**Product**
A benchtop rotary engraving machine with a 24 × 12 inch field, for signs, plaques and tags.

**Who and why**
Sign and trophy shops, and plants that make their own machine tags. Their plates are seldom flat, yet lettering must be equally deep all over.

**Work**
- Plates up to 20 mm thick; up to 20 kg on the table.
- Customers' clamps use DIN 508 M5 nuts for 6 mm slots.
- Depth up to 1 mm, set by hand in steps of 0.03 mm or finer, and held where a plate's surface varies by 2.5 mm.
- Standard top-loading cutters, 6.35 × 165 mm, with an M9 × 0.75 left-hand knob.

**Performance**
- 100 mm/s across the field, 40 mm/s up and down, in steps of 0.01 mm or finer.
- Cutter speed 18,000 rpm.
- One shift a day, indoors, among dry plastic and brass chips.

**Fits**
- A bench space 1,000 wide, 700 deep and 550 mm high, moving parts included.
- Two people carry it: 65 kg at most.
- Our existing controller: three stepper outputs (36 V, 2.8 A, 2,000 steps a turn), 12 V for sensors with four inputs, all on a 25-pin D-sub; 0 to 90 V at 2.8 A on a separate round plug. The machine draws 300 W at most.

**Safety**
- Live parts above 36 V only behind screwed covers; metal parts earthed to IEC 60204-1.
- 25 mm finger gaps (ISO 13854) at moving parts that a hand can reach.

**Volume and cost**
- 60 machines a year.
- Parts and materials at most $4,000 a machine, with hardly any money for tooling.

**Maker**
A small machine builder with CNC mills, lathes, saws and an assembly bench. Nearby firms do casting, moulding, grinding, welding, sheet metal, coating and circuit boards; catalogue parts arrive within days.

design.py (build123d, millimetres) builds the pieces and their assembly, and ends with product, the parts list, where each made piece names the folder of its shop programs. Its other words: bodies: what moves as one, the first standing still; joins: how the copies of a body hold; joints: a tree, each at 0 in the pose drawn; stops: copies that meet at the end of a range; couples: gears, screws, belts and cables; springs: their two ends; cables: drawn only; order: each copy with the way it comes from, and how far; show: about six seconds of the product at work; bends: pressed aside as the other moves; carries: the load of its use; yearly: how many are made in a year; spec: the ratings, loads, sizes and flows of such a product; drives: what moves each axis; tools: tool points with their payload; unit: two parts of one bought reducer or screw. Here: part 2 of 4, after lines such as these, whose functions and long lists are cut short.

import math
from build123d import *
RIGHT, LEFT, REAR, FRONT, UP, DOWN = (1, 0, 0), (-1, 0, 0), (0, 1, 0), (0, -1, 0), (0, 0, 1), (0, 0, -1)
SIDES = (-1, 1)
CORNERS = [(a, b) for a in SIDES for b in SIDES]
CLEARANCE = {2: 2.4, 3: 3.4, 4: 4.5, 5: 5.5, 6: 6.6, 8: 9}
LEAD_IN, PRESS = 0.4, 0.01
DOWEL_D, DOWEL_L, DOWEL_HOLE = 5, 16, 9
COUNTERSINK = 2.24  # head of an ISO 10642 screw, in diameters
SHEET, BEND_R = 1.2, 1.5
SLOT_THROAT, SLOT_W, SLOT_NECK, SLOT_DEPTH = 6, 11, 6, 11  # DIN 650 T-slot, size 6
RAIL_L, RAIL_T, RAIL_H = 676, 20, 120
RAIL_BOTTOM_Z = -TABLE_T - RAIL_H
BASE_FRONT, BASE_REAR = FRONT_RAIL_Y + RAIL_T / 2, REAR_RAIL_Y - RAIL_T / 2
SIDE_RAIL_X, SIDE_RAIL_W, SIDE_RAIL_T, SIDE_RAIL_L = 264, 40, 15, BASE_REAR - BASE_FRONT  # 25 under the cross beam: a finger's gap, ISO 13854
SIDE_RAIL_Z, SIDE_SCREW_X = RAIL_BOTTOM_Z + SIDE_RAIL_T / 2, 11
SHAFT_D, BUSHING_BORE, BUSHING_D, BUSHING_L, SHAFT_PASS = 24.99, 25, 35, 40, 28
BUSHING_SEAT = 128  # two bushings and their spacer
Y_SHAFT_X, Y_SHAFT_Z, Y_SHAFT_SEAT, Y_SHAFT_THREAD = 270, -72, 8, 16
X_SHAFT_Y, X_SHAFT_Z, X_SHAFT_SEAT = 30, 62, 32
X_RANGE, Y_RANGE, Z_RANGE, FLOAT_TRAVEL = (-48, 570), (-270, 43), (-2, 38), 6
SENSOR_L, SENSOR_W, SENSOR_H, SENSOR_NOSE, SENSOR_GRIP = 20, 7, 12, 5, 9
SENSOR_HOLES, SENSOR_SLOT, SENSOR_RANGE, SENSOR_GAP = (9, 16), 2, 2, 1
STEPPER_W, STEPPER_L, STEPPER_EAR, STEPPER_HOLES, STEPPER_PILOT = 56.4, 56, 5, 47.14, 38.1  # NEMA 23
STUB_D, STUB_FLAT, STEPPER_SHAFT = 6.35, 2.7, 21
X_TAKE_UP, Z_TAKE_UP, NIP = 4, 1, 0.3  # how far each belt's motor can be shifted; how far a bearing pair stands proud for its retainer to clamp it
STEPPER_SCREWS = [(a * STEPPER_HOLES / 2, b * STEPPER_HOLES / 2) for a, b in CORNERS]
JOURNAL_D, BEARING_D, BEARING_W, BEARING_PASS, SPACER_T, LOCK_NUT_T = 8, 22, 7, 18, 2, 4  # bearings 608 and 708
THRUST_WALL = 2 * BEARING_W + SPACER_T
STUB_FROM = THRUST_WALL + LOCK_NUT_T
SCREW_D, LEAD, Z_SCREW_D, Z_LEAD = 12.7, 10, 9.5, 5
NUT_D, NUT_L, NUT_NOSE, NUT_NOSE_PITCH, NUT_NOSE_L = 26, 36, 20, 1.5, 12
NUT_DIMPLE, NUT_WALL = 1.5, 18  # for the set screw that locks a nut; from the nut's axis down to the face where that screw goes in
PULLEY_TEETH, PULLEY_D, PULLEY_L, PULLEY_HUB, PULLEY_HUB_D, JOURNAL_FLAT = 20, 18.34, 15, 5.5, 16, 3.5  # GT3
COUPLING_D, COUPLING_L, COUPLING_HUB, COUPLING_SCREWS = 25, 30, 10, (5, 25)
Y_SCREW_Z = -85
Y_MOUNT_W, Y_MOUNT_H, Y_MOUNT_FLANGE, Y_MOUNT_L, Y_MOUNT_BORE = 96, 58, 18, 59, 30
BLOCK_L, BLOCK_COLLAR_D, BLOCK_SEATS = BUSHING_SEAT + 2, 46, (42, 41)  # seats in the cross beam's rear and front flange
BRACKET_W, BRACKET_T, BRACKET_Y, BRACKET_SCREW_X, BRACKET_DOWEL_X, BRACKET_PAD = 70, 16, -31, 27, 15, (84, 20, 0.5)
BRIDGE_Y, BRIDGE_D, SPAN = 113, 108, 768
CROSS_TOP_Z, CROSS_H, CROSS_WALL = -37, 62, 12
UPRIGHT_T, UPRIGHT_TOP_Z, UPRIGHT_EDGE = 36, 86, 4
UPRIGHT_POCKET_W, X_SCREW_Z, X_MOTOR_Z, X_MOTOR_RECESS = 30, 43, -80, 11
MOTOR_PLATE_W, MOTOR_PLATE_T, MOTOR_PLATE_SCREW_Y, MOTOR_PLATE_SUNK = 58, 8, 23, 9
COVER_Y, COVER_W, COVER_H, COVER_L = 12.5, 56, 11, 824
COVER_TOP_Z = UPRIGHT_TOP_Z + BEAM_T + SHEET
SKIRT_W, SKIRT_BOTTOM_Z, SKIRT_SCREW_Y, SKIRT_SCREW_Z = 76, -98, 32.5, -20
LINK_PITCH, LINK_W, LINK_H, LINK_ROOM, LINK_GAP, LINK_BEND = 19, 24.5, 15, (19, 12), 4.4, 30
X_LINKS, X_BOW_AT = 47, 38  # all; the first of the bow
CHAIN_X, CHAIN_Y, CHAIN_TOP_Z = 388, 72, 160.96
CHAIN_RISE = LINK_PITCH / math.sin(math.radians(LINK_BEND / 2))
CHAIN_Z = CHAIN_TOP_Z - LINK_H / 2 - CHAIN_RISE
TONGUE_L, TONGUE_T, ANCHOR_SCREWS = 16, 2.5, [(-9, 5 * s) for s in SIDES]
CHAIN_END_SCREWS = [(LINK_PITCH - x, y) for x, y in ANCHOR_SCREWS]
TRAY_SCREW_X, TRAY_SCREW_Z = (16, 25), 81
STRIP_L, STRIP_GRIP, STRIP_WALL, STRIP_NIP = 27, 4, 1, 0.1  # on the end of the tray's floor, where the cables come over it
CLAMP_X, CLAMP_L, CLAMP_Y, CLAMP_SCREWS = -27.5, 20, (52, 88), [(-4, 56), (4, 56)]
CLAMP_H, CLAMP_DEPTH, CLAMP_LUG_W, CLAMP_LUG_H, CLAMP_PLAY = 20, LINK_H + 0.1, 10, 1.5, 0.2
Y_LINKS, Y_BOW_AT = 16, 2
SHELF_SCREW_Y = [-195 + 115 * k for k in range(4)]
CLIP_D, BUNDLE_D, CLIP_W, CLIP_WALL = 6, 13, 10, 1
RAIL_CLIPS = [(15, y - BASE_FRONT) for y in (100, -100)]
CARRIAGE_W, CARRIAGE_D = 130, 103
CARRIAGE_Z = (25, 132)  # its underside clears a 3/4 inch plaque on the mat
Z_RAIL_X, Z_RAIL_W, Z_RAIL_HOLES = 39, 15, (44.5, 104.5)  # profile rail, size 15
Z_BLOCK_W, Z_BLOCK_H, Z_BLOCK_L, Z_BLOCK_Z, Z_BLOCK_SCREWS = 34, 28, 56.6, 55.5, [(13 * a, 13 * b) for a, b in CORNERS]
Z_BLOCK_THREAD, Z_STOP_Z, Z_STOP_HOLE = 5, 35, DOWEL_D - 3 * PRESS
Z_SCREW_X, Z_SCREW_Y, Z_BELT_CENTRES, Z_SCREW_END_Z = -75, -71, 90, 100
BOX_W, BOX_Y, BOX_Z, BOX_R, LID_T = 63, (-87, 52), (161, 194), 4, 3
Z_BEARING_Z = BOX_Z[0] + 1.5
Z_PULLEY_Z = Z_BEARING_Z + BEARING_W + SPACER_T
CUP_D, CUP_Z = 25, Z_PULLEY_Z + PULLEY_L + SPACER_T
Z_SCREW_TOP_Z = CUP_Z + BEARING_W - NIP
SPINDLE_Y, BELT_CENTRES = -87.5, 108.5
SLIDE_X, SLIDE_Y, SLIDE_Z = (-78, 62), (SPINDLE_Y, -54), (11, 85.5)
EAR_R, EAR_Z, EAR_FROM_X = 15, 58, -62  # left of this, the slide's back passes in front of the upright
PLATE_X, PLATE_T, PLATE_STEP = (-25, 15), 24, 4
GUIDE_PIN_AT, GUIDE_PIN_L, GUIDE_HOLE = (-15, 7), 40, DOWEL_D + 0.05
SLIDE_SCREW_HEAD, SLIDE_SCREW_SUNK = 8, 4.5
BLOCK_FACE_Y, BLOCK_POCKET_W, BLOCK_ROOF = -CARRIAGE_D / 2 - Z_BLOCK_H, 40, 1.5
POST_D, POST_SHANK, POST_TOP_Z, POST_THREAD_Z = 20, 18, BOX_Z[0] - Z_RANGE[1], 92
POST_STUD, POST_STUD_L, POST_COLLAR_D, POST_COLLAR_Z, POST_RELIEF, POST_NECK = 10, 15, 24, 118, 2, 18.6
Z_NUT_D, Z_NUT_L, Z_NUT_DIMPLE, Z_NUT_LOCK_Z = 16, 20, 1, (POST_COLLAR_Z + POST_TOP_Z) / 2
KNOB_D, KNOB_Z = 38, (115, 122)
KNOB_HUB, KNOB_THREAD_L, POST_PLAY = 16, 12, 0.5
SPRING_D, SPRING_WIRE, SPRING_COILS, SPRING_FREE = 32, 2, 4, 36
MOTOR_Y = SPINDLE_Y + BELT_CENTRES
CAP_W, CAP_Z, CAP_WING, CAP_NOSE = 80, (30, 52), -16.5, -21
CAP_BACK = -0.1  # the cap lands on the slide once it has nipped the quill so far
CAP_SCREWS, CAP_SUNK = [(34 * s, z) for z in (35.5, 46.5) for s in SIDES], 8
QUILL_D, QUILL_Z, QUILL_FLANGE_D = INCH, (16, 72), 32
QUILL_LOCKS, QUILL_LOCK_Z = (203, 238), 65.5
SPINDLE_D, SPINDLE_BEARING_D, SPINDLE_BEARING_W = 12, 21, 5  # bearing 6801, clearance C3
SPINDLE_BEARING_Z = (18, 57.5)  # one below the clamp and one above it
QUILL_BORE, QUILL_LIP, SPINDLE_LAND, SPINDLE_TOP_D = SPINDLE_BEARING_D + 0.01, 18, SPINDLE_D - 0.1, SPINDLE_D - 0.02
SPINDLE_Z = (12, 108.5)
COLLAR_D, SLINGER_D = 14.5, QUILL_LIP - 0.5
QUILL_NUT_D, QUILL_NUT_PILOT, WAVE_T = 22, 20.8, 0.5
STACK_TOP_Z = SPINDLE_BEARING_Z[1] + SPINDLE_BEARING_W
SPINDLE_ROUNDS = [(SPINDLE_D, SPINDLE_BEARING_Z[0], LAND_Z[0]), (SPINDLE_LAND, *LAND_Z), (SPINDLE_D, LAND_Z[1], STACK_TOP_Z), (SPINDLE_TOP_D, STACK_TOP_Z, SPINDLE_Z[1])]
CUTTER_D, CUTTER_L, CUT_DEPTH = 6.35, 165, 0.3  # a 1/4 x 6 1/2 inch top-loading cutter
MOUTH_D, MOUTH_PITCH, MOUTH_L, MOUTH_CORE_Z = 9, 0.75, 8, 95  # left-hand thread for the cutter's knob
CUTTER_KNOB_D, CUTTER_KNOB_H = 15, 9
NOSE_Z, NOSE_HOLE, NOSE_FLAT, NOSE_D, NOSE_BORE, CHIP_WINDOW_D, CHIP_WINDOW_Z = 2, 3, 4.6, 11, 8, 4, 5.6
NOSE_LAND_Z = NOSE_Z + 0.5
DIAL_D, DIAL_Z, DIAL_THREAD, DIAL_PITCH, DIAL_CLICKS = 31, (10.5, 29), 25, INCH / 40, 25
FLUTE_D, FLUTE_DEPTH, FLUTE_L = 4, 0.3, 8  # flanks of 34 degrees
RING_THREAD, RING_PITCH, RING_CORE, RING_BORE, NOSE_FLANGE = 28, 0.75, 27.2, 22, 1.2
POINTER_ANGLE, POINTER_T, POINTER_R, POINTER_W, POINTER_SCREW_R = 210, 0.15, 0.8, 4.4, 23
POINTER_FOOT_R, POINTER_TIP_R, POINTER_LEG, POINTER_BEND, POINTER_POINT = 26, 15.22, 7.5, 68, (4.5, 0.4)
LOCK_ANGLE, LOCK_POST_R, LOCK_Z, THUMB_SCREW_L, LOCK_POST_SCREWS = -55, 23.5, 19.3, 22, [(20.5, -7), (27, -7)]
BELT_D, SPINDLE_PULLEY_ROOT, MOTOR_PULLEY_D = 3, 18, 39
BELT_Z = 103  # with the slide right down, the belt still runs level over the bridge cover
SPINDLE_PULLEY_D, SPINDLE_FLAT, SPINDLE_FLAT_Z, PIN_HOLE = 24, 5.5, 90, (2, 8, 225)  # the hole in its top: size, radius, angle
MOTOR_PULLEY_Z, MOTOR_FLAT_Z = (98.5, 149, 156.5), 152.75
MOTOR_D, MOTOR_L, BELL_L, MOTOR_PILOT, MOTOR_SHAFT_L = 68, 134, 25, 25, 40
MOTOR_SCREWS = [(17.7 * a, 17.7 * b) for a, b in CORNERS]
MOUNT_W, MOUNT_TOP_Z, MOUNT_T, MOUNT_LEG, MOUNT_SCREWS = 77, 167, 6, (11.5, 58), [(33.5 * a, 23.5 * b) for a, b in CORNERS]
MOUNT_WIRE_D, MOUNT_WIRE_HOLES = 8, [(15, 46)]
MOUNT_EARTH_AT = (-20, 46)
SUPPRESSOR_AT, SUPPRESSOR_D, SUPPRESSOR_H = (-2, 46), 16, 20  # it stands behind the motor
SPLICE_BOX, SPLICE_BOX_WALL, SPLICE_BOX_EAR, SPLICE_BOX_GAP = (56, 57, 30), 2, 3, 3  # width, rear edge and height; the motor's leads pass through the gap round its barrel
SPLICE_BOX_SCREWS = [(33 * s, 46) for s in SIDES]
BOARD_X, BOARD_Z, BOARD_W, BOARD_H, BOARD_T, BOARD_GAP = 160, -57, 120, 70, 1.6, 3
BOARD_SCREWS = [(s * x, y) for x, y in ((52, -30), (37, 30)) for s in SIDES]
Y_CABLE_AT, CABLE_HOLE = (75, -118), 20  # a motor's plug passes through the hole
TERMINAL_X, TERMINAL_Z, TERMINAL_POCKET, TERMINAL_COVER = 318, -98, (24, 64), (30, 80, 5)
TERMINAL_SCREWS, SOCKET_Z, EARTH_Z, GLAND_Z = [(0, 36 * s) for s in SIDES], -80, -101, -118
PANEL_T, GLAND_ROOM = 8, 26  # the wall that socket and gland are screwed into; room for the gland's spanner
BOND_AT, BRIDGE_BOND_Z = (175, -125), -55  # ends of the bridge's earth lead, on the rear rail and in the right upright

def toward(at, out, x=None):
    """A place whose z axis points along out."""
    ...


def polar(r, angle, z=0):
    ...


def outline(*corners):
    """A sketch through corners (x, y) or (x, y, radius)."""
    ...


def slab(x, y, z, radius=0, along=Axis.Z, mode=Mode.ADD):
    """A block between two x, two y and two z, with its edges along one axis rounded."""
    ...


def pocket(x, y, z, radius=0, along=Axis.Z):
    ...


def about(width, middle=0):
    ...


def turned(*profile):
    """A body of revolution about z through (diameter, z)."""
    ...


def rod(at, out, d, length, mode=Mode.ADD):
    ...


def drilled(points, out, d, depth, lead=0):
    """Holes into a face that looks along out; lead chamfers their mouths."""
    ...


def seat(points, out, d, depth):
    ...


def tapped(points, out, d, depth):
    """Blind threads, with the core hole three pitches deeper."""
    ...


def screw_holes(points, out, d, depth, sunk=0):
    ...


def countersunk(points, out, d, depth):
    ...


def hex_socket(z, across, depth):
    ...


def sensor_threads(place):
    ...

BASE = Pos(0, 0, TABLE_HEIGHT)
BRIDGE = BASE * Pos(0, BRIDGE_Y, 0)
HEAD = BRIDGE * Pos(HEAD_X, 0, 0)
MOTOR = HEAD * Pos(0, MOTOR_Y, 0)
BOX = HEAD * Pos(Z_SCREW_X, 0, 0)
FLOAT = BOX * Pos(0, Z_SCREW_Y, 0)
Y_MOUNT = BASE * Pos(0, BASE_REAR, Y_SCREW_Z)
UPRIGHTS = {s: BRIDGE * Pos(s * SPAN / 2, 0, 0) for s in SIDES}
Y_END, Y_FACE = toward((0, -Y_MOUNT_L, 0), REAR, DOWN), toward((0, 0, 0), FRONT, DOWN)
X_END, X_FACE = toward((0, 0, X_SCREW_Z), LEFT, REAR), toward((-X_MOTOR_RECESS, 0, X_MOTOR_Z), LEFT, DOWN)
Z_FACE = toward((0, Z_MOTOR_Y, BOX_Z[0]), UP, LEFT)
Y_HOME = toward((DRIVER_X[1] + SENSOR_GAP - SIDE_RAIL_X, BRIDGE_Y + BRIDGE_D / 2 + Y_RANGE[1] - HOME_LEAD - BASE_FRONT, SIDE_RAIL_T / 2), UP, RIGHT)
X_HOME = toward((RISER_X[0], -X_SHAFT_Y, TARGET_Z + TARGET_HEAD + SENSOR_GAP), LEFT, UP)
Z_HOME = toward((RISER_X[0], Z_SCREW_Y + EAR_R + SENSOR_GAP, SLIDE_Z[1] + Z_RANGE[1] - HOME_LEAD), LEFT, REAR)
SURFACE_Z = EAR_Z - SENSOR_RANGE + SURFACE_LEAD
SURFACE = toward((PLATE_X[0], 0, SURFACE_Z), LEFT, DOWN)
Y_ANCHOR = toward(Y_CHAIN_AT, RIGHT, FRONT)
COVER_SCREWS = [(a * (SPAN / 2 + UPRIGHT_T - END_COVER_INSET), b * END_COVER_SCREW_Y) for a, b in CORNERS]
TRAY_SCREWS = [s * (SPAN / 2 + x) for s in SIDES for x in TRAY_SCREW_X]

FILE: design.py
def make_motor_mount():
    half, under, rear = MOUNT_W / 2, MOUNT_TOP_Z - MOUNT_T, 56
    front = -MOUNT_LEG[1] / 2
    with BuildPart() as mount:
        with BuildSketch(Plane.XY.offset(under)) as plate:
            with BuildLine():
                Polyline((half, front), (half, rear), (-half, rear), (-half, front))
                ThreePointArc((-half, front), (0, -MOTOR_D / 2 - 2), (half, front))
            make_face()
            fillet(plate.vertices(), 5)
        extrude(amount=MOUNT_T)
        for s in SIDES:
            slab((s * half, s * (half - MOUNT_LEG[0])), about(MOUNT_LEG[1]), (CARRIAGE_Z[1], under), 5)
        seat([(0, 0, MOUNT_TOP_Z)], UP, MOTOR_PILOT, MOUNT_T)
        screw_holes([(x, y, MOUNT_TOP_Z) for x, y in MOTOR_SCREWS], UP, 4, MOUNT_T)
        screw_holes([(x, y, MOUNT_TOP_Z) for x, y in MOUNT_SCREWS], UP, 4, MOUNT_TOP_Z - CARRIAGE_Z[1], 4.5)
        drilled([(x, y, MOUNT_TOP_Z) for x, y in MOUNT_WIRE_HOLES], UP, MOUNT_WIRE_D, MOUNT_T)
        drilled([(CLAMP_X + x, y - MOTOR_Y, MOUNT_TOP_Z) for x, y in CLAMP_SCREWS], UP, 3, MOUNT_T)  # M3
        drilled([(x, y, MOUNT_TOP_Z) for x, y in (MOUNT_EARTH_AT, SUPPRESSOR_AT)], UP, 4, MOUNT_T)  # M4
        drilled([(x, y, MOUNT_TOP_Z) for x, y in SPLICE_BOX_SCREWS], UP, 3, MOUNT_T)  # M3
    return mount.part


def make_splice_box():
    """It covers the 90 V joints behind the spindle motor, whose barrel closes its front."""
    (width, rear, height), wall, ear = SPLICE_BOX, SPLICE_BOX_WALL, SPLICE_BOX_EAR
    with BuildPart() as box:
        slab(about(width), (MOTOR_D / 4, rear), (0, height), 4)
        slab(about(MOUNT_W - 1), about(10, SPLICE_BOX_SCREWS[0][1]), (0, ear), 2)
        pocket(about(width - 2 * wall), (0, rear - wall), (0, height - wall), 3)
        drilled([(0, 0, height)], UP, MOTOR_D + 2 * SPLICE_BOX_GAP, height)
        screw_holes([(x, y, ear) for x, y in SPLICE_BOX_SCREWS], UP, 3, ear)
    return box.part


def make_chain_clamp():
    """It shuts the last link in under the motor mount; a lug on each side of the link's cross bar pulls and pushes the chain."""
    with BuildPart() as clamp:
        slab(about(CLAMP_L), CLAMP_Y, (-CLAMP_H, 0))
        pocket(about(CLAMP_L), about(LINK_W + 2 * CLAMP_PLAY, CHAIN_Y), (-CLAMP_DEPTH, 0))
        for s in SIDES:
            slab((s * ((LINK_PITCH - LINK_GAP) / 2 + CLAMP_PLAY), s * CLAMP_L / 2), about(CLAMP_LUG_W, CHAIN_Y), (-CLAMP_DEPTH, CLAMP_LUG_H - CLAMP_DEPTH))
        screw_holes(CLAMP_SCREWS, UP, 3, CLAMP_H)
    return clamp.part


def make_motor_pulley():
    """A long plain drum, along which the belt walks as the slide moves. Its rim lies under the belt's lowest track."""
    bottom, shoulder, top = MOTOR_PULLEY_Z
    flange, hub = MOTOR_PULLEY_D + 9, 24
    with BuildPart() as pulley:
        turned((0, bottom), (flange, bottom), (flange, bottom + 0.8), (MOTOR_PULLEY_D, bottom + 1), (MOTOR_PULLEY_D, shoulder - 0.5),
               (MOTOR_PULLEY_D - 1, shoulder), (hub, shoulder), (hub, top - 0.5), (hub - 1, top), (0, top))
        seat([(0, 0, top)], UP, JOURNAL_D, top - bottom)
        drilled([(hub / 2, 0, MOTOR_FLAT_Z)], RIGHT, 4, hub / 2)  # M4
    return pulley.part


# ---- Slide and float


def make_z_slide():
    (front, back), (bottom, top) = SLIDE_Y, SLIDE_Z
    with BuildPart() as slide:
        slab(SLIDE_X, SLIDE_Y, SLIDE_Z)
        tip = Z_SCREW_X + PLATE_X[0] - SENSOR_H
        ear = outline((SLIDE_X[0], Z_SCREW_Y + EAR_R), (tip, Z_SCREW_Y + EAR_R, 7), (tip, Z_SCREW_Y - 4, 3), (SLIDE_X[0], front))
        extrude(Plane.XY.offset(EAR_Z) * ear, top - EAR_Z, dir=UP)
        pocket((SLIDE_X[0], EAR_FROM_X), (Z_SCREW_Y + EAR_R, back), SLIDE_Z)
        for s in SIDES:
            pocket(about(BLOCK_POCKET_W, s * Z_RAIL_X), (BLOCK_FACE_Y, back), (bottom - 10, top - BLOCK_ROOF), 4.2, Axis.Y)
            pocket(about(Z_RAIL_W + 1, s * Z_RAIL_X), (-CARRIAGE_D / 2 - Z_RAIL_W - 1, back), SLIDE_Z)
        pocket((SLIDE_X[0], -Z_RAIL_X), (BLOCK_FACE_Y, back), (EAR_Z - PLATE_T - FLOAT_TRAVEL, EAR_Z))
        pocket(about(DOWEL_D + 2), (back - 8, back), (bottom - 10, Z_STOP_Z + DOWEL_D / 2 - Z_RANGE[0]), 3.2, Axis.Y)  # ends on the stop pin
        seat([(Z_SCREW_X, Z_SCREW_Y, top)], UP, POST_SHANK + POST_PLAY, top - EAR_Z + FLOAT_TRAVEL + 1)
        seat([(Z_SCREW_X + GUIDE_PIN_AT[0], Z_SCREW_Y + GUIDE_PIN_AT[1], top)], UP, DOWEL_D, top - EAR_Z)
        drilled([(0, SPINDLE_Y, top)], UP, QUILL_D, top - bottom)
        drilled([(0, SPINDLE_Y, top)], UP, QUILL_FLANGE_D + 2, top - CAP_Z[1])
        drilled([(0, SPINDLE_Y, bottom)], DOWN, QUILL_FLANGE_D + 2, CAP_Z[0] - bottom)
        screws = [(s * Z_RAIL_X + x, front, Z_BLOCK_Z + z) for s in SIDES for x, z in Z_BLOCK_SCREWS]
        screw_holes(screws, FRONT, 4, BLOCK_FACE_Y - front)
        drilled(screws, FRONT, SLIDE_SCREW_HEAD, SLIDE_SCREW_SUNK)
        drilled([(x, front, z) for x, z in CAP_SCREWS], FRONT, 4, BLOCK_FACE_Y - front)  # M4
    return slide.part


def make_float_post():
    """The knob goes on from below, and the collar ends its way up."""
    stud_end, relief = EAR_Z - POST_STUD_L, POST_COLLAR_Z - POST_RELIEF
    with BuildPart() as post:
        turned((0, stud_end), (POST_STUD - 2, stud_end), (POST_STUD, stud_end + 1), (POST_STUD, EAR_Z - 3), (POST_STUD - 2.2, EAR_Z - 3),
               (POST_STUD - 2.2, EAR_Z), (POST_SHANK, EAR_Z), (POST_SHANK, POST_THREAD_Z), (POST_D, POST_THREAD_Z + 1), (POST_D, relief), (POST_NECK, relief),
               (POST_NECK, POST_COLLAR_Z), (POST_COLLAR_D, POST_COLLAR_Z), (POST_COLLAR_D, POST_TOP_Z), (0, POST_TOP_Z))
        top = [(0, 0, POST_TOP_Z)]
        drilled(top, UP, Z_NUT_D, Z_NUT_L + 2)  # M16 x 1 for the nut
        drilled(top, UP, Z_NUT_D - 1, Z_NUT_L + 5)
        drilled(top, UP, Z_SCREW_D + 1, POST_TOP_Z - Z_SCREW_END_Z + Z_RANGE[1] + 1)
        drilled([(POST_COLLAR_D / 2, 0, Z_NUT_LOCK_Z)], RIGHT, 3, POST_COLLAR_D / 2)  # M3
    return post.part


def make_driven_plate():
    """It runs on the slide's guide pin, which keeps the nut from turning."""
    depth = (BLOCK_FACE_Y - Z_SCREW_Y + POST_PLAY, EAR_R - 1)
    with BuildPart() as plate:
        slab(PLATE_X, depth, (EAR_Z - PLATE_T, EAR_Z))
        pocket((PLATE_X[0], PLATE_X[0] + PLATE_STEP), depth, (SURFACE_Z - SENSOR_NOSE, EAR_Z))
        drilled([(0, 0, EAR_Z)], UP, POST_STUD, PLATE_T)  # M10
        seat([(*GUIDE_PIN_AT, EAR_Z)], UP, GUIDE_HOLE, PLATE_T)
        sensor_threads(SURFACE)
    return plate.part


def make_tension_knob():
    """It sets the nose's force; screwed right down, its hub lands on the slide and locks the float for milling."""
    (bottom, top), hub, end = KNOB_Z, SPRING_D - 2 * SPRING_WIRE - 1, KNOB_Z[0] - KNOB_HUB
    with BuildPart() as knob:
        turned((POST_D, end), (hub - 1, end), (hub, end + 0.5), (hub, bottom), (KNOB_D - 1, bottom), (KNOB_D, bottom + 0.5),
               (KNOB_D, top - 0.5), (KNOB_D - 1, top), (POST_D, top))
        drilled([(0, 0, top)], UP, POST_COLLAR_D + POST_PLAY, top - POST_COLLAR_Z)
        drilled([(0, 0, end)], DOWN, POST_D + POST_PLAY, POST_COLLAR_Z - KNOB_THREAD_L - end)
    return knob.part


def make_tube(bore, d, length):
    with BuildPart() as tube:
        turned((bore, 0), (d, 0), (d, length), (bore, length))
    return tube.part


def make_float_spring():
    return make_tube(SPRING_D - 2 * SPRING_WIRE, SPRING_D, KNOB_Z[0] - SLIDE_Z[1])


def make_bushing_spacer():
    return make_tube(SHAFT_PASS, BUSHING_D - 1, BUSHING_SEAT - 2 * BUSHING_L)


# ---- Spindle


def make_spindle_cap():
    half = [(CAP_W / 2, CAP_BACK), (CAP_W / 2, CAP_WING, 2), (21.5, CAP_WING, 6.5), (17, CAP_NOSE)]
    with BuildPart() as cap:
        extrude(Plane.XY.offset(CAP_Z[0]) * outline(*half, *[(-x, *rest) for x, *rest in half[::-1]]), CAP_Z[1] - CAP_Z[0], dir=UP)
        drilled([(0, 0, CAP_Z[1])], UP, QUILL_D, CAP_Z[1] - CAP_Z[0])
        screw_holes([(x, CAP_WING, z) for x, z in CAP_SCREWS], FRONT, 4, CAP_BACK - CAP_WING, CAP_SUNK)
        tapped([(x, y, CAP_Z[0]) for x, y in LOCK_POST_SCREWS], DOWN, 3, 7.5)
        tapped([polar(POINTER_SCREW_R, POINTER_ANGLE, CAP_Z[0])], DOWN, 2, 6)
    return cap.part


def make_quill():
    bottom, top = QUILL_Z
    with BuildPart() as quill:
        turned((0, bottom), (DIAL_THREAD - 0.8, bottom), (DIAL_THREAD, bottom + 0.4), (DIAL_THREAD, CAP_Z[0] - 2), (DIAL_THREAD - 1, CAP_Z[0] - 2),
               (DIAL_THREAD - 1, CAP_Z[0]), (QUILL_D, CAP_Z[0]), (QUILL_D, CAP_Z[1]), (QUILL_FLANGE_D, CAP_Z[1]), (QUILL_FLANGE_D, top - 1),
               (QUILL_FLANGE_D - 2, top), (0, top))
        drilled([(0, 0, top)], UP, QUILL_LIP, top - bottom)
        drilled([(0, 0, top)], UP, QUILL_BORE, top - SPINDLE_BEARING_Z[0])
        drilled([(0, 0, top)], UP, QUILL_NUT_D, 4.5)  # M22 x 1
        for angle in QUILL_LOCKS:
            drilled([polar(QUILL_FLANGE_D / 2, angle, QUILL_LOCK_Z)], polar(1, angle), 3, QUILL_FLANGE_D / 2)  # M3
    return quill.part


def make_quill_nut():
    bottom, top = STACK_TOP_Z + WAVE_T, QUILL_Z[1]
    with BuildPart() as nut:
        turned((COLLAR_D + 1, bottom), (QUILL_NUT_PILOT, bottom), (QUILL_NUT_PILOT, top - 4.4), (QUILL_NUT_D, top - 3.8), (QUILL_NUT_D, top + 1.4),
               (QUILL_NUT_PILOT, top + 2), (COLLAR_D + 1, top + 2))
        pocket(about(QUILL_FLANGE_D), about(2.5), (top + 0.5, top + 2))  # for a flat key
    return nut.part


def make_spindle_shaft():
    """The cutter drops in from the top, and its knob screws into the mouth. The bearing seats are ground to js5; the slinger shuts the quill against chips."""
    (bottom, top), shoulder = SPINDLE_Z, SPINDLE_BEARING_Z[0]
    with BuildPart() as shaft:
        turned((0, bottom), (SLINGER_D, bottom), (SLINGER_D, shoulder - 0.5), (COLLAR_D, shoulder - 0.5), (COLLAR_D, shoulder),
               *[(d, z) for d, *ends in SPINDLE_ROUNDS for z in ends], (0, top))
        chamfer(shaft.edges().sort_by(Axis.Z)[-1], LEAD_IN)
        drilled([(0, 0, top)], UP, CUTTER_D, top - bottom)  # for 1/4 inch shanks
        drilled([(0, 0, top)], UP, MOUTH_D - MOUTH_PITCH, top - MOUTH_CORE_Z)
        drilled([(0, 0, top)], UP, MOUTH_D, MOUTH_L)
        pocket((SPINDLE_FLAT, SPINDLE_D), about(SPINDLE_D), about(8, SPINDLE_FLAT_Z))
    return shaft.part


def make_spindle_spacer():
    return make_tube(SPINDLE_D + 0.1, COLLAR_D, SPINDLE_BEARING_Z[1] - SPINDLE_BEARING_Z[0] - SPINDLE_BEARING_W)


def make_quill_spacer():
    """A little shorter than the inner one, so that the wave washer preloads the bearings."""
    return make_tube(QUILL_LIP, QUILL_NUT_PILOT, SPINDLE_BEARING_Z[1] - SPINDLE_BEARING_Z[0] - SPINDLE_BEARING_W - 0.3)


def make_spindle_pulley():
    d, hub, top = SPINDLE_PULLEY_D, QUILL_Z[1] + 3, SPINDLE_Z[1] - 1
    with BuildPart() as pulley:
        turned((0, STACK_TOP_Z), (COLLAR_D, STACK_TOP_Z), (COLLAR_D, hub), (d + 2, hub), (d + 2, hub + 6), (d, hub + 7), (d, top - 0.5), (d - 1, top), (0, top))
        with BuildSketch(Plane.XZ):
            with Locations((SPINDLE_PULLEY_ROOT / 2 + 4, BELT_Z)):
                SlotOverall(8, BELT_D + 1)
        revolve(axis=Axis.Z, mode=Mode.SUBTRACT)
        seat([(0, 0, top)], UP, SPINDLE_D, top - STACK_TOP_Z)
        drilled([(d / 2, 0, SPINDLE_FLAT_Z)], RIGHT, 4, d / 2)  # M4
        drilled([polar(*PIN_HOLE[1:], top)], UP, PIN_HOLE[0], 1.5)
    return pulley.part


def make_depth_dial():
    bottom, top = DIAL_Z
    with BuildPart() as dial:
        turned((DIAL_THREAD, bottom), (RING_THREAD - 0.6, bottom), (RING_THREAD, bottom + 0.3), (RING_THREAD, bottom + 5), (RING_THREAD - 1, bottom + 5),
               (RING_THREAD - 1, bottom + 6.5), (DIAL_D, bottom + 6.5), (DIAL_D, top), (DIAL_THREAD, top))
        drilled(dial_clicks(), UP, FLUTE_D, FLUTE_L)
    return dial.part


def dial_clicks():
    """The flutes are the dial's ticks and its detents, a thousandth of an inch each."""
    return [polar((DIAL_D + FLUTE_D) / 2 - FLUTE_DEPTH, POINTER_ANGLE + 360 * k / DIAL_CLICKS, DIAL_Z[1]) for k in range(DIAL_CLICKS)]


def make_nose_cone():
    """Its 45 degree cone clears the rulers' screws, and the chips leave through two windows."""
    top, under, knee = DIAL_Z[0], DIAL_Z[0] - NOSE_FLANGE, NOSE_Z + (NOSE_D - NOSE_FLAT) / 2
    with BuildPart() as nose:
        turned((NOSE_HOLE, NOSE_Z), (NOSE_FLAT, NOSE_Z), (NOSE_D, knee), (NOSE_D, under - 1), (RING_BORE - 0.1, under - 1), (RING_BORE - 0.1, under),
               (RING_THREAD - 1, under), (RING_THREAD - 1, top), (NOSE_BORE, top), (NOSE_BORE, NOSE_LAND_Z + (NOSE_BORE - NOSE_HOLE) / 2), (NOSE_HOLE, NOSE_LAND_Z))
        drilled([(NOSE_D / 2, 0, CHIP_WINDOW_Z)], RIGHT, CHIP_WINDOW_D, NOSE_D)
    return nose.part


def make_nose_ring():
    """Its rim is knurled, for the fingers that draw it tight"""
    lip, top = DIAL_Z[0] - NOSE_FLANGE, DIAL_Z[0] + 5.5
    with BuildPart() as ring:
        turned((RING_BORE, lip - 1.2), (DIAL_D - 0.6, lip - 1.2), (DIAL_D, lip - 0.9), (DIAL_D, top - 0.3), (DIAL_D - 0.6, top), (RING_THREAD, top),
               (RING_THREAD, DIAL_Z[0]), (RING_CORE, DIAL_Z[0]), (RING_CORE, lip), (RING_BORE, lip))
    return ring.part


def make_pointer():
    """A leaf that slants in to the dial and clicks into its flutes with its point."""
    t, top, bend = POINTER_T, CAP_Z[0], math.radians(POINTER_BEND)
    knee, low = POINTER_TIP_R + POINTER_LEG * math.cos(bend), top - POINTER_LEG * math.sin(bend)
    leg = Plane((POINTER_TIP_R, 0, low), x_dir=(math.cos(bend), 0, math.sin(bend)), z_dir=(-math.sin(bend), 0, math.cos(bend)))
    with BuildPart() as pointer:
        section = outline((POINTER_FOOT_R, top), (knee, top, POINTER_R + t), (POINTER_TIP_R, low), (POINTER_TIP_R + t * math.sin(bend), low - t * math.cos(bend)),
                          (knee + t * math.tan(bend / 2), top - t, POINTER_R), (POINTER_FOOT_R, top - t))
        extrude(Plane.XZ * section, POINTER_W / 2, both=True)
        for s in SIDES:
            extrude(leg * outline((0, s * POINTER_POINT[1] / 2), (POINTER_POINT[0], s * POINTER_W / 2), (0, s * POINTER_W)), 2 * t, both=True, mode=Mode.SUBTRACT)
        screw_holes([(POINTER_SCREW_R, 0, top)], UP, 2, t)
    return pointer.part


def make_lock_post():
    x, y, _ = polar(LOCK_POST_R, LOCK_ANGLE)
    with BuildPart() as post:
        foot = outline((17, -3, 2), (31, -3, 2), (31, -11, 2), (x + 3, y - 3), (x - 3, y + 3))
        extrude(Plane.XY.offset(CAP_Z[0]) * foot, 4, dir=DOWN)
        rod((x, y, CAP_Z[0]), DOWN, 13, CAP_Z[0] - LOCK_Z + 5)
        junctions = post.edges().filter_by(Axis.Z).filter_by(lambda e: e.length < 5 and (e.center() - Vector(x, y, CAP_Z[0] - 2)).length < 7)
        fillet(junctions, 3.5)
        screw_holes([(u, v, CAP_Z[0]) for u, v in LOCK_POST_SCREWS], UP, 3, 4)
        drilled([polar(LOCK_POST_R + 7, LOCK_ANGLE, LOCK_Z)], polar(1, LOCK_ANGLE), 4, 14)  # M4
    return post.part


def make_junction_board():
    with BuildPart() as board:
        slab(about(BOARD_W), about(BOARD_H), (0, BOARD_T))
        drilled(BOARD_SCREWS, DOWN, 3.2, BOARD_T)
        drilled([(x, 0) for x in about(47.1)], DOWN, 4, BOARD_T)  # jack posts of a D-sub 25, IEC 60807-3
    return board.part


# ---- Bought parts


def shank(d, length):
    tip = min(0.12 * d, 0.6)
    return [(d, -length + tip), (d - 2 * tip, -length), (0, -length)]


def make_cap_screw(d, length):
    head, key = {2: (3.8, 1.5), 3: (5.5, 2.5), 4: (7, 3), 5: (8.5, 4), 6: (10, 5), 8: (13, 6)}[d]
    with BuildPart() as screw:
        turned((0, d), (0.9 * head, d), (head, 0.9 * d), (head, 0), (d, 0), *shank(d, length))
        hex_socket(d, key, 0.55 * d)
    return screw.part


def make_button_screw(d, length):
    head, high = 1.9 * d, 0.55 * d
    with BuildPart() as screw:
        with BuildSketch(Plane.XZ):
            with BuildLine():
                Polyline((head / 2, 0.15 * high), (head / 2, 0), (d / 2, 0), *[(x / 2, z) for x, z in shank(d, length)], (0, high), (0.22 * head, high))
                RadiusArc((0.22 * head, high), (head / 2, 0.15 * high), 0.6 * head)
            make_face()
        revolve(axis=Axis.Z)
        hex_socket(high, (d + 1) / 2, 0.3 * d)
    return screw.part


def make_countersunk_screw(d, length):
    head = COUNTERSINK * d
    with BuildPart() as screw:
        turned((0, 0), (head, 0), (d, (d - head) / 2), *shank(d, length))
        hex_socket(0, 2 * d / 3, 0.43 * d)
    return screw.part


def make_set_screw(d, length):
    with BuildPart() as screw:
        turned((0, 0), (d, 0), *shank(d, length))
        hex_socket(0, d / 2, 0.39 * length)
    return screw.part


def make_dowel(length=DOWEL_L):
    with BuildPart() as dowel:
        rod((0, 0, 0), UP, DOWEL_D, length)
        chamfer(dowel.edges().filter_by(GeomType.CIRCLE), 0.5)
    return dowel.part


def make_nut(d, across, height):
    with BuildPart() as nut:
        with BuildSketch():
            RegularPolygon(across / 2, 6, major_radius=False)
            Circle(d / 2, mode=Mode.SUBTRACT)
        extrude(amount=height)
    return nut.part


def make_t_nut():
    with BuildPart() as nut:
        slab(about(10), about(10), (-4, 0))
        slab(about(SLOT_THROAT - 0.3), about(10), (0, 4))
        drilled([(0, 0, 4)], UP, 5, 8)
    return nut.part


def make_inner_ring(bore, d, width):
    land = round(bore + 0.32 * (d - bore), 1)
    with BuildPart() as ring:
        turned((bore, 0.3), (bore + 0.6, 0), (land, 0), (land, width), (bore + 0.6, width), (bore, width - 0.3))
    return ring.part


def make_outer_ring(bore, d, width):
    """With the balls and shields."""
    inside, land = round(bore + 0.32 * (d - bore), 1) + 0.06, d - 0.25 * (d - bore)
    with BuildPart() as ring:
        turned((inside, 0.3), (land, 0.3), (land, 0), (d - 0.6, 0), (d, 0.3), (d, width - 0.3), (d - 0.6, width), (land, width),
               (land, width - 0.3), (inside, width - 0.3))
    return ring.part


def make_guide_shaft(length, tapped_ends=False):
    with BuildPart() as shaft:
        turned((0, 0), (SHAFT_D - 2, 0), (SHAFT_D, 1), (SHAFT_D, length - 1), (SHAFT_D - 2, length), (0, length))
        if tapped_ends:
            tapped([(0, 0, 0)], DOWN, 8, Y_SHAFT_THREAD)
            tapped([(0, 0, length)], UP, 8, Y_SHAFT_THREAD)
    return shaft.part


def make_ball_bushing():
    with BuildPart() as bushing:
        turned((BUSHING_BORE, 1), (BUSHING_BORE + 2, 0), (BUSHING_D - 2, 0), (BUSHING_D, 1), (BUSHING_D, BUSHING_L - 1), (BUSHING_D - 2, BUSHING_L),
               (BUSHING_BORE + 2, BUSHING_L), (BUSHING_BORE, BUSHING_L - 1))
    return bushing.part


def make_buffer(d, height, stud):
    """A rubber foot or bumper on a threaded stud."""
    with BuildPart() as buffer:
        turned((0, height), (0.8 * d, height), (d, 0), (stud, 0), *shank(stud, 2 * stud))
    return buffer.part


def make_stepper():
    with BuildPart() as motor:
        slab(about(STEPPER_W), about(STEPPER_W), (-STEPPER_L, 0), 4)
        for a, b in CORNERS:
            pocket((a * 18.5, a * STEPPER_W), (b * 18.5, b * STEPPER_W), (-STEPPER_L, -STEPPER_EAR), 5)
        rod((0, 0, 0), UP, STEPPER_PILOT - 0.04, 1.6)
        drilled(STEPPER_SCREWS, UP, 5, STEPPER_EAR)
        drilled([(0, 0, 1.6)], UP, STUB_D + 0.05, STEPPER_L + 1.6)
        drilled([(0, 0, -9.95)], UP, 30.2, 36.1)
    return motor.part

def make_stepper_rotor():
    with BuildPart() as rotor:
        rod((0, 0, -STEPPER_L + 1), UP, STUB_D, STEPPER_L - 1 + STEPPER_SHAFT)
        rod((0, 0, -10), DOWN, 30, 36)
        pocket((STUB_FLAT, STUB_D), about(STUB_D), (6, STEPPER_SHAFT))
    return rotor.part


def make_lead_screw(between):
    """A rolled screw with machined ends, its thread drawn plain; between is the distance from bearing to bearing."""
    end = STUB_FROM + PULLEY_L
    with BuildPart() as screw:
        turned((0, end), (STUB_D - 1, end), (STUB_D, end - 0.5), (STUB_D, STUB_FROM), (JOURNAL_D, STUB_FROM), (JOURNAL_D, 0), (12, 0), (SCREW_D, -1),
               (SCREW_D, 2 - between), (JOURNAL_D, 2 - between), *shank(JOURNAL_D, between + BEARING_W + 2))
        pocket((STUB_FLAT, STUB_D), about(STUB_D), (STUB_FROM, end))
    return screw.part


def make_lead_nut():
    """Three sprung segments in a shell, on a threaded nose. The dimple for its set screw is drilled once it is screwed home."""
    with BuildPart() as nut:
        turned((0, NUT_L), (NUT_D, NUT_L), (NUT_D, 0), (NUT_NOSE, 0), *shank(NUT_NOSE, NUT_NOSE_L))
        drilled([(0, 0, NUT_L)], UP, SCREW_D + 0.06, NUT_L + NUT_NOSE_L)
        drilled([(NUT_NOSE / 2, 0, -NUT_NOSE_L / 2)], RIGHT, 4.1, NUT_DIMPLE)
        with BuildSketch(Plane.XY.offset(NUT_L)):
            for angle in (0, 120, 240):
                SlotArc(Edge.make_circle(10, start_angle=angle + 20, end_angle=angle + 100), 2.4)
            with PolarLocations(7.5, 3):
                SlotOverall(7, 1.6)
        extrude(amount=-22, mode=Mode.SUBTRACT)
    return nut.part


def make_z_screw():
    """It ends just under the upper bearing's face, so that its end screw clamps both bearings and the pulley against its shoulder."""
    top = Z_SCREW_TOP_Z
    with BuildPart() as screw:
        turned((0, top), (JOURNAL_D - 1, top), (JOURNAL_D, top - 0.5), (JOURNAL_D, Z_BEARING_Z), (Z_SCREW_D, Z_BEARING_Z), *shank(Z_SCREW_D, -Z_SCREW_END_Z))
        pocket((-JOURNAL_D, -JOURNAL_FLAT), about(JOURNAL_D), (Z_PULLEY_Z, Z_PULLEY_Z + PULLEY_HUB))
        drilled([(0, 0, top)], UP, 4, 9)
    return screw.part


def make_z_nut():
    with BuildPart() as nut:
        turned((0, 1), (Z_NUT_D + 1.4, 1), (Z_NUT_D + 1.4, 0), (Z_NUT_D, 0), *shank(Z_NUT_D, Z_NUT_L))
        drilled([(0, 0, 1)], UP, Z_SCREW_D + 0.06, Z_NUT_L + 1)
        drilled([(Z_NUT_D / 2, 0, Z_NUT_LOCK_Z - POST_TOP_Z)], RIGHT, 3.1, Z_NUT_DIMPLE)
    return nut.part


def make_toothed_pulley(bore):
    with BuildPart() as pulley:
        rod((0, 0, 0), UP, PULLEY_HUB_D, PULLEY_HUB)
        with BuildSketch(Plane.XY.offset(PULLEY_HUB)):
            Circle(PULLEY_D / 2)
            with PolarLocations(PULLEY_D / 2 - 0.2, PULLEY_TEETH, start_angle=9):
                Circle(0.9, mode=Mode.SUBTRACT)
        extrude(amount=PULLEY_L - PULLEY_HUB)
        for z in (PULLEY_HUB, PULLEY_L - 1):
            rod((0, 0, z), UP, 23, 1)
        drilled([(0, 0, 0)], DOWN, bore, PULLEY_L)
        drilled([(PULLEY_HUB_D / 2, 0, PULLEY_HUB / 2)], RIGHT, 3, PULLEY_HUB_D / 2)
    return pulley.part


def make_toothed_belt(centres):
    with BuildPart() as belt:
        with BuildSketch(Plane.XY.offset((PULLEY_HUB + PULLEY_L) / 2)):
            with Locations((centres / 2, 0)):
                SlotCenterToCenter(centres, PULLEY_D + 2.6)
                SlotCenterToCenter(centres, PULLEY_D, mode=Mode.SUBTRACT)  # its teeth are left out
        extrude(amount=3, both=True)
    return belt.part


def make_coupling():
    with BuildPart() as coupling:
        rod((0, 0, 0), UP, COUPLING_D, COUPLING_L)
        drilled([(0, 0, 0)], DOWN, STUB_D, COUPLING_L)
        drilled([(0, 0, COUPLING_HUB)], DOWN, STUB_D + 1, COUPLING_L - 2 * COUPLING_HUB)  # the beams stand clear of both shafts
        for k in range(-2, 3):
            side = SIDES[k % 2]
            pocket((-8 * side, COUPLING_D * side), about(COUPLING_D), about(0.5, COUPLING_L / 2 + 2 * k))
        drilled([(COUPLING_D / 2, 0, z) for z in COUPLING_SCREWS], RIGHT, 4, COUPLING_D / 2)
    return coupling.part


def rail_section(play=0):
    """The waisted section of a profile rail; its base is the x axis, and it stands toward -y."""
    half = [(7.5, 0), (7.5, -3.5), (5.5, -6), (5.5, -10), (7.5, -12), (7.5, -14), (6.5, -Z_RAIL_W - play)]
    return outline(*[(x + play, y) for x, y in half], *[(-x - play, y) for x, y in half[::-1]])


def make_z_rail():
    with BuildPart() as rail:
        extrude(Plane.XY.offset(CARRIAGE_Z[0]) * rail_section(), CARRIAGE_Z[1] - CARRIAGE_Z[0], dir=UP)
        screw_holes([(0, -Z_RAIL_W, z) for z in Z_RAIL_HOLES], FRONT, 4, Z_RAIL_W, 5.3)
    return rail.part


def make_z_block():
    with BuildPart() as block:
        slab(about(Z_BLOCK_W), (-Z_BLOCK_H, -4.5), about(39))
        slab(about(Z_BLOCK_W - 1), (0.5 - Z_BLOCK_H, -4.5), about(Z_BLOCK_L))
        extrude(rail_section(0.03), Z_BLOCK_L, both=True, mode=Mode.SUBTRACT)
        drilled([(x, -Z_BLOCK_H, z) for x, z in Z_BLOCK_SCREWS], FRONT, 4, Z_BLOCK_THREAD)
    return block.part


def make_spindle_motor():
    with BuildPart() as barrel:
        rod((0, 0, 0), UP, MOTOR_D, MOTOR_L - BELL_L)
        rod((0, 0, 0), DOWN, MOTOR_PILOT - 0.04, 2)
        drilled([(0, 0, -2)], DOWN, JOURNAL_D + 0.05, MOTOR_L)
        drilled([(0, 0, 14.95)], DOWN, 41, MOTOR_L - BELL_L - 19.9)
        drilled(MOTOR_SCREWS, DOWN, 4, 8)
    return barrel.part


def make_end_bell():
    with BuildPart() as bell:
        turned((JOURNAL_D + 0.05, 0), (MOTOR_D + 1, 0), (MOTOR_D + 1, 2), (MOTOR_D - 1, BELL_L - 1.5), (MOTOR_D - 4, BELL_L), (22, BELL_L), (22, BELL_L - 2),
               (18, BELL_L - 2), (18, BELL_L - 2.5), (12.5, BELL_L - 2.5), (12.5, BELL_L - 2), (JOURNAL_D + 0.05, BELL_L - 2))
        for s in SIDES:
            slab((s * 28, s * (MOTOR_D / 2 + 2.5)), about(17), (2, BELL_L - 4), 1, Axis.X)  # brush holders
            drilled([(0, s * 28, BELL_L)], UP, 6.5, 2)
            rod((0, s * 28, BELL_L - 2), UP, 5, 2.5)  # tie bolts
            rod((s * 24.5, 0, BELL_L), UP, 3, 0.8)  # rivets of the brush card
    return bell.part


def make_brush_cap():
    with BuildPart() as cap:
        turned((0, 0), (13, 0), (13, 2.5), (12, 3), (0, 3))
        pocket(about(13), about(1.2), (2, 3))
    return cap.part


def make_armature():
    with BuildPart() as armature:
        rod((0, 0, -MOTOR_SHAFT_L), UP, JOURNAL_D, MOTOR_SHAFT_L + MOTOR_L - 1.5)
        rod((0, 0, 15), UP, 40, MOTOR_L - BELL_L - 20)
        pocket((JOURNAL_FLAT, JOURNAL_D), about(JOURNAL_D), (-MOTOR_SHAFT_L, -8))
    return armature.part


def make_suppressor():
    """A can on a stud, which earths it; its two leads leave the top."""
    with BuildPart() as can:
        turned((0, SUPPRESSOR_H), (SUPPRESSOR_D - 1, SUPPRESSOR_H), (SUPPRESSOR_D, SUPPRESSOR_H - 0.5), (SUPPRESSOR_D, 0), (4, 0), *shank(4, MOUNT_T))
        for s in SIDES:
            pocket((s * 7, s * SUPPRESSOR_D), about(SUPPRESSOR_D), (0, 4))  # for a 14 mm spanner
    return can.part


def make_round_belt():
    small, large = (SPINDLE_PULLEY_ROOT + BELT_D) / 2, (MOTOR_PULLEY_D + BELT_D) / 2
    lean = math.degrees(math.asin((large - small) / BELT_CENTRES))
    near = [Vector(polar(small, a, BELT_Z)) for a in (180 + lean, 270, -lean)]
    far = [Vector(polar(large, a, BELT_Z)) + Vector(0, BELT_CENTRES) for a in (-lean, 90, 180 + lean)]
    with BuildPart() as belt:
        with BuildLine() as path:
            for arc, to in ((near, far[0]), (far, near[0])):
                ThreePointArc(*arc)
                Line(arc[2], to)
        with BuildSketch(Plane(near[1], z_dir=RIGHT)):
            Circle(BELT_D / 2)
        sweep(path=path.wire())
    return belt.part


def make_cutter():
    """A half-round engraving cutter with a 60 degree point."""
    point = CUTTER_D / 2 / math.tan(math.radians(30))
    with BuildPart() as cutter:
        turned((0, 0), (0.3, 0), (CUTTER_D - 0.02, point), (CUTTER_D - 0.02, CUTTER_L), (0, CUTTER_L))
        pocket((-CUTTER_D, -0.05), about(CUTTER_D), (0, point + 1))
    return cutter.part


def make_cutter_knob():
    """It stays on its cutter, and so keeps the cutter's length from one use to the next."""
    d, high = CUTTER_KNOB_D, CUTTER_KNOB_H
    with BuildPart() as knob:
        turned((0, high), (d - 1, high), (d, high - 0.5), (d, 0), (MOUTH_D, 0), *shank(MOUTH_D, MOUTH_L - 1.5))
        drilled([polar(d / 2 + 0.2, 15 + 30 * k) for k in range(12)], DOWN, 1.2, high)
        drilled([(0, 0, high)], UP, CUTTER_D, high + MOUTH_L)
        drilled([(d / 2, 0, high / 2)], RIGHT, 3, d / 2)
    return knob.part


def make_thumb_screw():
    with BuildPart() as screw:
        turned((0, 4), (7, 4), (7, 0), (4, 0), *shank(4, THUMB_SCREW_L))
    return screw.part


def make_thumb_cap():
    with BuildPart() as cap:
        turned((7, 0), (9, 0), (10, 0.5), (10, 6), (8, 7), (0, 7), (0, 4), (7, 4))
        drilled([polar(5.2, 22.5 * k) for k in range(16)], DOWN, 1, 7)
    return cap.part


def make_chain_link(tongue=0):
    """Its eyes at x = 0 snap over the pins of the link before. A chain's first (-1) and last (1) link have a tongue for two sunk screws."""
    inside, ply = LINK_ROOM[0] / 2, (LINK_W - LINK_ROOM[0]) / 4
    with BuildPart() as link:
        slab(about(3.6, LINK_PITCH / 2), about(LINK_W), about(LINK_H))
        slab(about(LINK_PITCH - LINK_GAP, LINK_PITCH / 2), about(LINK_ROOM[0] - 0.2), about(LINK_H))
        pocket((0, LINK_PITCH), about(LINK_ROOM[0]), about(LINK_ROOM[1]))
        for s in SIDES:
            slab((0, LINK_PITCH / 2), (s * LINK_W / 2, s * (LINK_W / 2 - ply)), about(LINK_H))
            rod((0, s * LINK_W / 2, 0), (0, -s, 0), LINK_H, ply)
            drilled([(0, s * LINK_W / 2, 0)], (0, s, 0), 5.1, ply)
            slab((LINK_PITCH / 2, LINK_PITCH), (s * inside, s * (inside + ply - 0.1)), about(LINK_H))
            rod((LINK_PITCH, s * inside, 0), (0, s, 0), LINK_H, ply - 0.1)
            rod((LINK_PITCH, s * inside, 0), (0, s, 0), 5, 2 * ply)
        if tongue:
            root, tip = (LINK_PITCH / 2 + tongue * x for x in ((LINK_PITCH - LINK_GAP) / 2, LINK_PITCH / 2 + TONGUE_L))
            slab((root, tip), about(LINK_ROOM[0] - 0.2), (-LINK_H / 2, TONGUE_T - LINK_H / 2))
            countersunk([(x, y, TONGUE_T - LINK_H / 2) for x, y in (ANCHOR_SCREWS if tongue < 0 else CHAIN_END_SCREWS)], UP, 3, TONGUE_T)
    return link.part


def make_sensor():
    """It senses at its end x = 0, and is set in its two slots; the lead leaves the other end."""
    with BuildPart() as sensor:
        slab((0, SENSOR_L), about(SENSOR_W), (0, SENSOR_H), 0.5)
        pocket((SENSOR_NOSE, SENSOR_L), about(SENSOR_W), (SENSOR_GRIP, SENSOR_H))
        with BuildSketch():
            with Locations([(x, 0) for x in SENSOR_HOLES]):
                SlotCenterToCenter(SENSOR_SLOT, CLEARANCE[3])
        extrude(amount=SENSOR_GRIP, mode=Mode.SUBTRACT)
    return sensor.part


def make_inline_plug(length, width):
    """A mated, keyed and latched pair."""
    with BuildPart() as plug:
        slab(about(length), about(width - 2), (0, 5), 0.5)
        slab((-length / 5, length / 3), about(width), (0, 6), 0.5)
        slab(about(length / 3), about(width / 3), (6, 7.5))
    return plug.part


def make_tie_base():
    with BuildPart() as base:
        slab(about(30), about(30), (0, 3), 2)
        pocket(about(30), about(5), (0.8, 2.2))
    return base.part


def make_wire_clip():
    with BuildPart() as clip:
        slab(about(6), about(10), (0, 10), 1, Axis.X)
        pocket(about(6), about(6), (2, 8.5), 1, Axis.X)
    return clip.part


def clip_loop(d):
    """The middle of a P-clip's loop, from its screw."""
    return (d / 2 + CLIP_WALL + 5.5, 0, d / 2 + CLIP_WALL)


def make_cable_clip(d):
    x, _, z = clip_loop(d)
    with BuildPart() as clip:
        with BuildSketch(Plane.XZ):
            add(outline((-CLIP_W / 2, 0), (x, 0), (x, 2 * CLIP_WALL), (-CLIP_W / 2, 2 * CLIP_WALL)))
            with Locations((x, z)):
                Circle(z)
                Circle(d / 2, mode=Mode.SUBTRACT)
        extrude(amount=CLIP_W / 2, both=True)
        screw_holes([(0, 0)], DOWN, 4, 2 * CLIP_WALL)
    return clip.part


def make_spindle_socket():
    with BuildPart() as socket:
        turned((0, -PANEL_T), (16, -PANEL_T), (16, 0), (20, 0), (20, 2), (16, 2), (16, 9), (13, 9), (13, 0), (0, 0))
        for angle in (90, 210, 330):
            rod(polar(3.5, angle, -PANEL_T - 4), UP, 1.5, PANEL_T + 11)
        slab(about(1.5), (-6.6, -5.5), (0, 9))  # key
    return socket.part


def make_grommet():
    with BuildPart() as grommet:
        turned((6, -MOUNT_T - 2), (MOUNT_WIRE_D - 0.6, -MOUNT_T - 2), (MOUNT_WIRE_D + 0.6, -MOUNT_T), (MOUNT_WIRE_D - 0.1, -MOUNT_T),
               (MOUNT_WIRE_D - 0.1, 0), (10, 0), (10, 1), (7, 1), (6, 0.5))
    return grommet.part


def make_cable_bush(hole=CABLE_HOLE):
    with BuildPart() as bush:
        turned((hole - 5, -CROSS_WALL - 1), (hole - 2, -CROSS_WALL - 1), (hole + 0.5, -CROSS_WALL), (hole + 0.5, 0), (hole + 4, 0),
               (hole + 4, 1.5), (hole - 2, 1.5), (hole - 5, -1))
    return bush.part


def make_edge_strip():
    """A U section that is pushed on to a sheet's edge at x = 0; its lips are a little closer than the sheet is thick."""
    with BuildPart() as strip:
        slab((-STRIP_GRIP, STRIP_WALL), about(STRIP_L), about(SHEET + 2 * STRIP_WALL), 0.8, Axis.Y)
        pocket((-STRIP_GRIP, 0), about(STRIP_L), about(SHEET - STRIP_NIP))
    return strip.part


def make_gland():
    with BuildPart() as gland:
        turned((6, -8), (12, -8), (12, 5.5), (16.7, 5.5), (16.7, 16), (15.9, 17), (12, 22), (6, 22))
        with BuildSketch():
            RegularPolygon(7.5, 6, major_radius=False)
            Circle(5, mode=Mode.SUBTRACT)
        extrude(amount=3.5)
    return gland.part


# ---- Places


def link_slopes(links, bow_at, travel=0):
    """Each chain link's angle from lying flat, with the chain's end moved by travel. The bow rolls half as far."""
    middle = bow_at + (180 / LINK_BEND - 1) / 2 - travel / 2 / LINK_PITCH
    tight, wide = 1.5 * LINK_BEND, 0.5 * LINK_BEND
    for _ in range(40):
        bend = (tight + wide) / 2
        slopes = [min(max(90 + bend * (k - middle), 0), 180) for k in range(links)]
        too_low = LINK_PITCH * sum(math.sin(math.radians(a)) for a in slopes) < CHAIN_RISE
        tight, wide = (bend, wide) if too_low else (tight, bend)
    return slopes


def link_bends(links, bow_at, travel=0):
    slopes = link_slopes(links, bow_at, travel)
    return [b - a for a, b in zip([0, *slopes], slopes)]


def link_places(anchor, bends):
    places = [anchor]
    for bend in bends[1:]:
        places.append(places[-1] * Pos(LINK_PITCH, 0, 0) * Rot(0, -bend, 0))
    return places


def radial(r, z, angle=0):
    return toward(polar(r, angle, z), polar(1, angle))


FLIP = Rot(180, 0, 0)
X_BENDS, Y_BENDS = link_bends(X_LINKS, X_BOW_AT), link_bends(Y_LINKS, Y_BOW_AT)
X_CHAIN, Y_CHAIN = link_places(BRIDGE * Pos(CHAIN_X, CHAIN_Y, CHAIN_Z) * Rot(0, 0, 180), X_BENDS), link_places(BASE * Y_ANCHOR, Y_BENDS)
X_TONGUE, Y_TONGUE = ([chain[0] * Pos(x, y, -LINK_H / 2) for x, y in ANCHOR_SCREWS] for chain in (X_CHAIN, Y_CHAIN))
END_TONGUE = [Y_CHAIN[-1] * Pos(x, y, -LINK_H / 2) for x, y in CHAIN_END_SCREWS]
SIDE_RAILS = [BASE * Pos(s * SIDE_RAIL_X, BASE_FRONT, SIDE_RAIL_Z) for s in SIDES]
Y_SCREW_L, X_SCREW_L = SIDE_RAIL_L - Y_MOUNT_L - NIP, SPAN - NIP
Y_SCREW, X_SCREW = (end * Pos(0, 0, -NIP) for end in (Y_MOUNT * Y_END, UPRIGHTS[-1] * X_END))
STEPPERS = [Y_MOUNT * Y_FACE, UPRIGHTS[-1] * X_FACE, BOX * Z_FACE]
COUPLING = Y_SCREW * Pos(0, 0, STUB_FROM + 1)
THRUST_BEARINGS = [end * Pos(0, 0, z) for end in (Y_SCREW, X_SCREW) for z in (BEARING_W, 0)]
BEARINGS = [Y_SCREW * Pos(0, 0, -Y_SCREW_L - BEARING_W), X_SCREW * Pos(0, 0, -X_SCREW_L - BEARING_W), FLOAT * Pos(0, 0, Z_BEARING_Z), FLOAT * Pos(0, 0, CUP_Z)]
LEAD_NUTS = [BRIDGE * toward((0, BRACKET_Y + BRACKET_T / 2, Y_SCREW_Z), REAR, DOWN), HEAD * toward((NUT_L - CARRIAGE_W / 2, 0, X_SCREW_Z), LEFT, DOWN)]
MOTOR_PLATE_SEATS = [UPRIGHTS[-1] * toward((MOTOR_PLATE_SUNK - UPRIGHT_T, s * MOTOR_PLATE_SCREW_Y, X_MOTOR_Z), LEFT) for s in SIDES]
SPACERS = [Y_SCREW * Pos(0, 0, 2 * BEARING_W), X_SCREW * Pos(0, 0, 2 * BEARING_W), FLOAT * Pos(0, 0, Z_PULLEY_Z - SPACER_T), FLOAT * Pos(0, 0, CUP_Z - SPACER_T)]
PULLEYS = [STEPPERS[1] * Pos(0, 0, STUB_FROM - X_MOTOR_RECESS - NIP), X_SCREW * Pos(0, 0, STUB_FROM), STEPPERS[2] * Pos(0, 0, Z_PULLEY_Z - BOX_Z[0])]
Z_PULLEY = FLOAT * toward((0, 0, Z_PULLEY_Z), UP, LEFT)
Y_BORES = [BRIDGE * toward((s * Y_SHAFT_X, BLOCK_L - BRIDGE_D / 2, Y_SHAFT_Z), FRONT) for s in SIDES]
X_BORES = [HEAD * toward((CARRIAGE_W / 2, s * X_SHAFT_Y, X_SHAFT_Z), LEFT) for s in SIDES]
Z_RAILS = [HEAD * Pos(s * Z_RAIL_X, -CARRIAGE_D / 2, 0) for s in SIDES]
SENSORS = [SIDE_RAILS[1] * Y_HOME, BOX * X_HOME, BOX * Z_HOME, FLOAT * SURFACE]
COVER = BRIDGE * Pos(0, COVER_Y, COVER_TOP_Z)
END_COVERS = [COVER * Rot(0, 0, turn) * Pos(SPAN / 2 + UPRIGHT_T, 0, 0) for turn in (180, 0)]
TRAY_SEATS = [BRIDGE * toward((x, BRIDGE_D / 2 + SHEET, TRAY_SCREW_Z), REAR) for x in TRAY_SCREWS]
SKIRT_SEATS = [place * toward((SHEET, s * SKIRT_SCREW_Y, SKIRT_SCREW_Z - COVER_TOP_Z), RIGHT) for place in END_COVERS for s in SIDES]
COVER_SEATS = [COVER * Pos(x, y, SHEET) for x, y in COVER_SCREWS]
SHELF_SEATS = [BASE * Pos(SIDE_RAIL_X, y, RAIL_BOTTOM_Z - SHEET) * FLIP for y in SHELF_SCREW_Y]
BOARD = BASE * toward((BOARD_X, BASE_REAR - BOARD_GAP, BOARD_Z), FRONT, LEFT)
TERMINALS = BASE * toward((TERMINAL_X, BASE_REAR, TERMINAL_Z), FRONT, RIGHT)
SOCKET = BASE * toward((TERMINAL_X, BASE_REAR + RAIL_T, SOCKET_Z), REAR, LEFT)
GLANDS = [BASE * toward((TERMINAL_X, y, GLAND_Z), FRONT, LEFT) for y in (BASE_REAR - TERMINAL_COVER[2], BASE_FRONT - PANEL_T)]
EARTHS = [BASE * toward((TERMINAL_X, BASE_REAR + RAIL_T - PANEL_T, EARTH_Z), FRONT, UP), MOTOR * Pos(*MOUNT_EARTH_AT, MOUNT_TOP_Z),
          BASE * toward((BOND_AT[0], BASE_REAR, BOND_AT[1]), FRONT, LEFT), UPRIGHTS[1] * toward((THRUST_WALL, 0, BRIDGE_BOND_Z), RIGHT, UP)]
SUPPRESSOR = MOTOR * Pos(*SUPPRESSOR_AT, MOUNT_TOP_Z)
RAIL_CLIP_SEATS = [SIDE_RAILS[1] * Pos(x, y, SIDE_RAIL_T / 2) for x, y in RAIL_CLIPS]
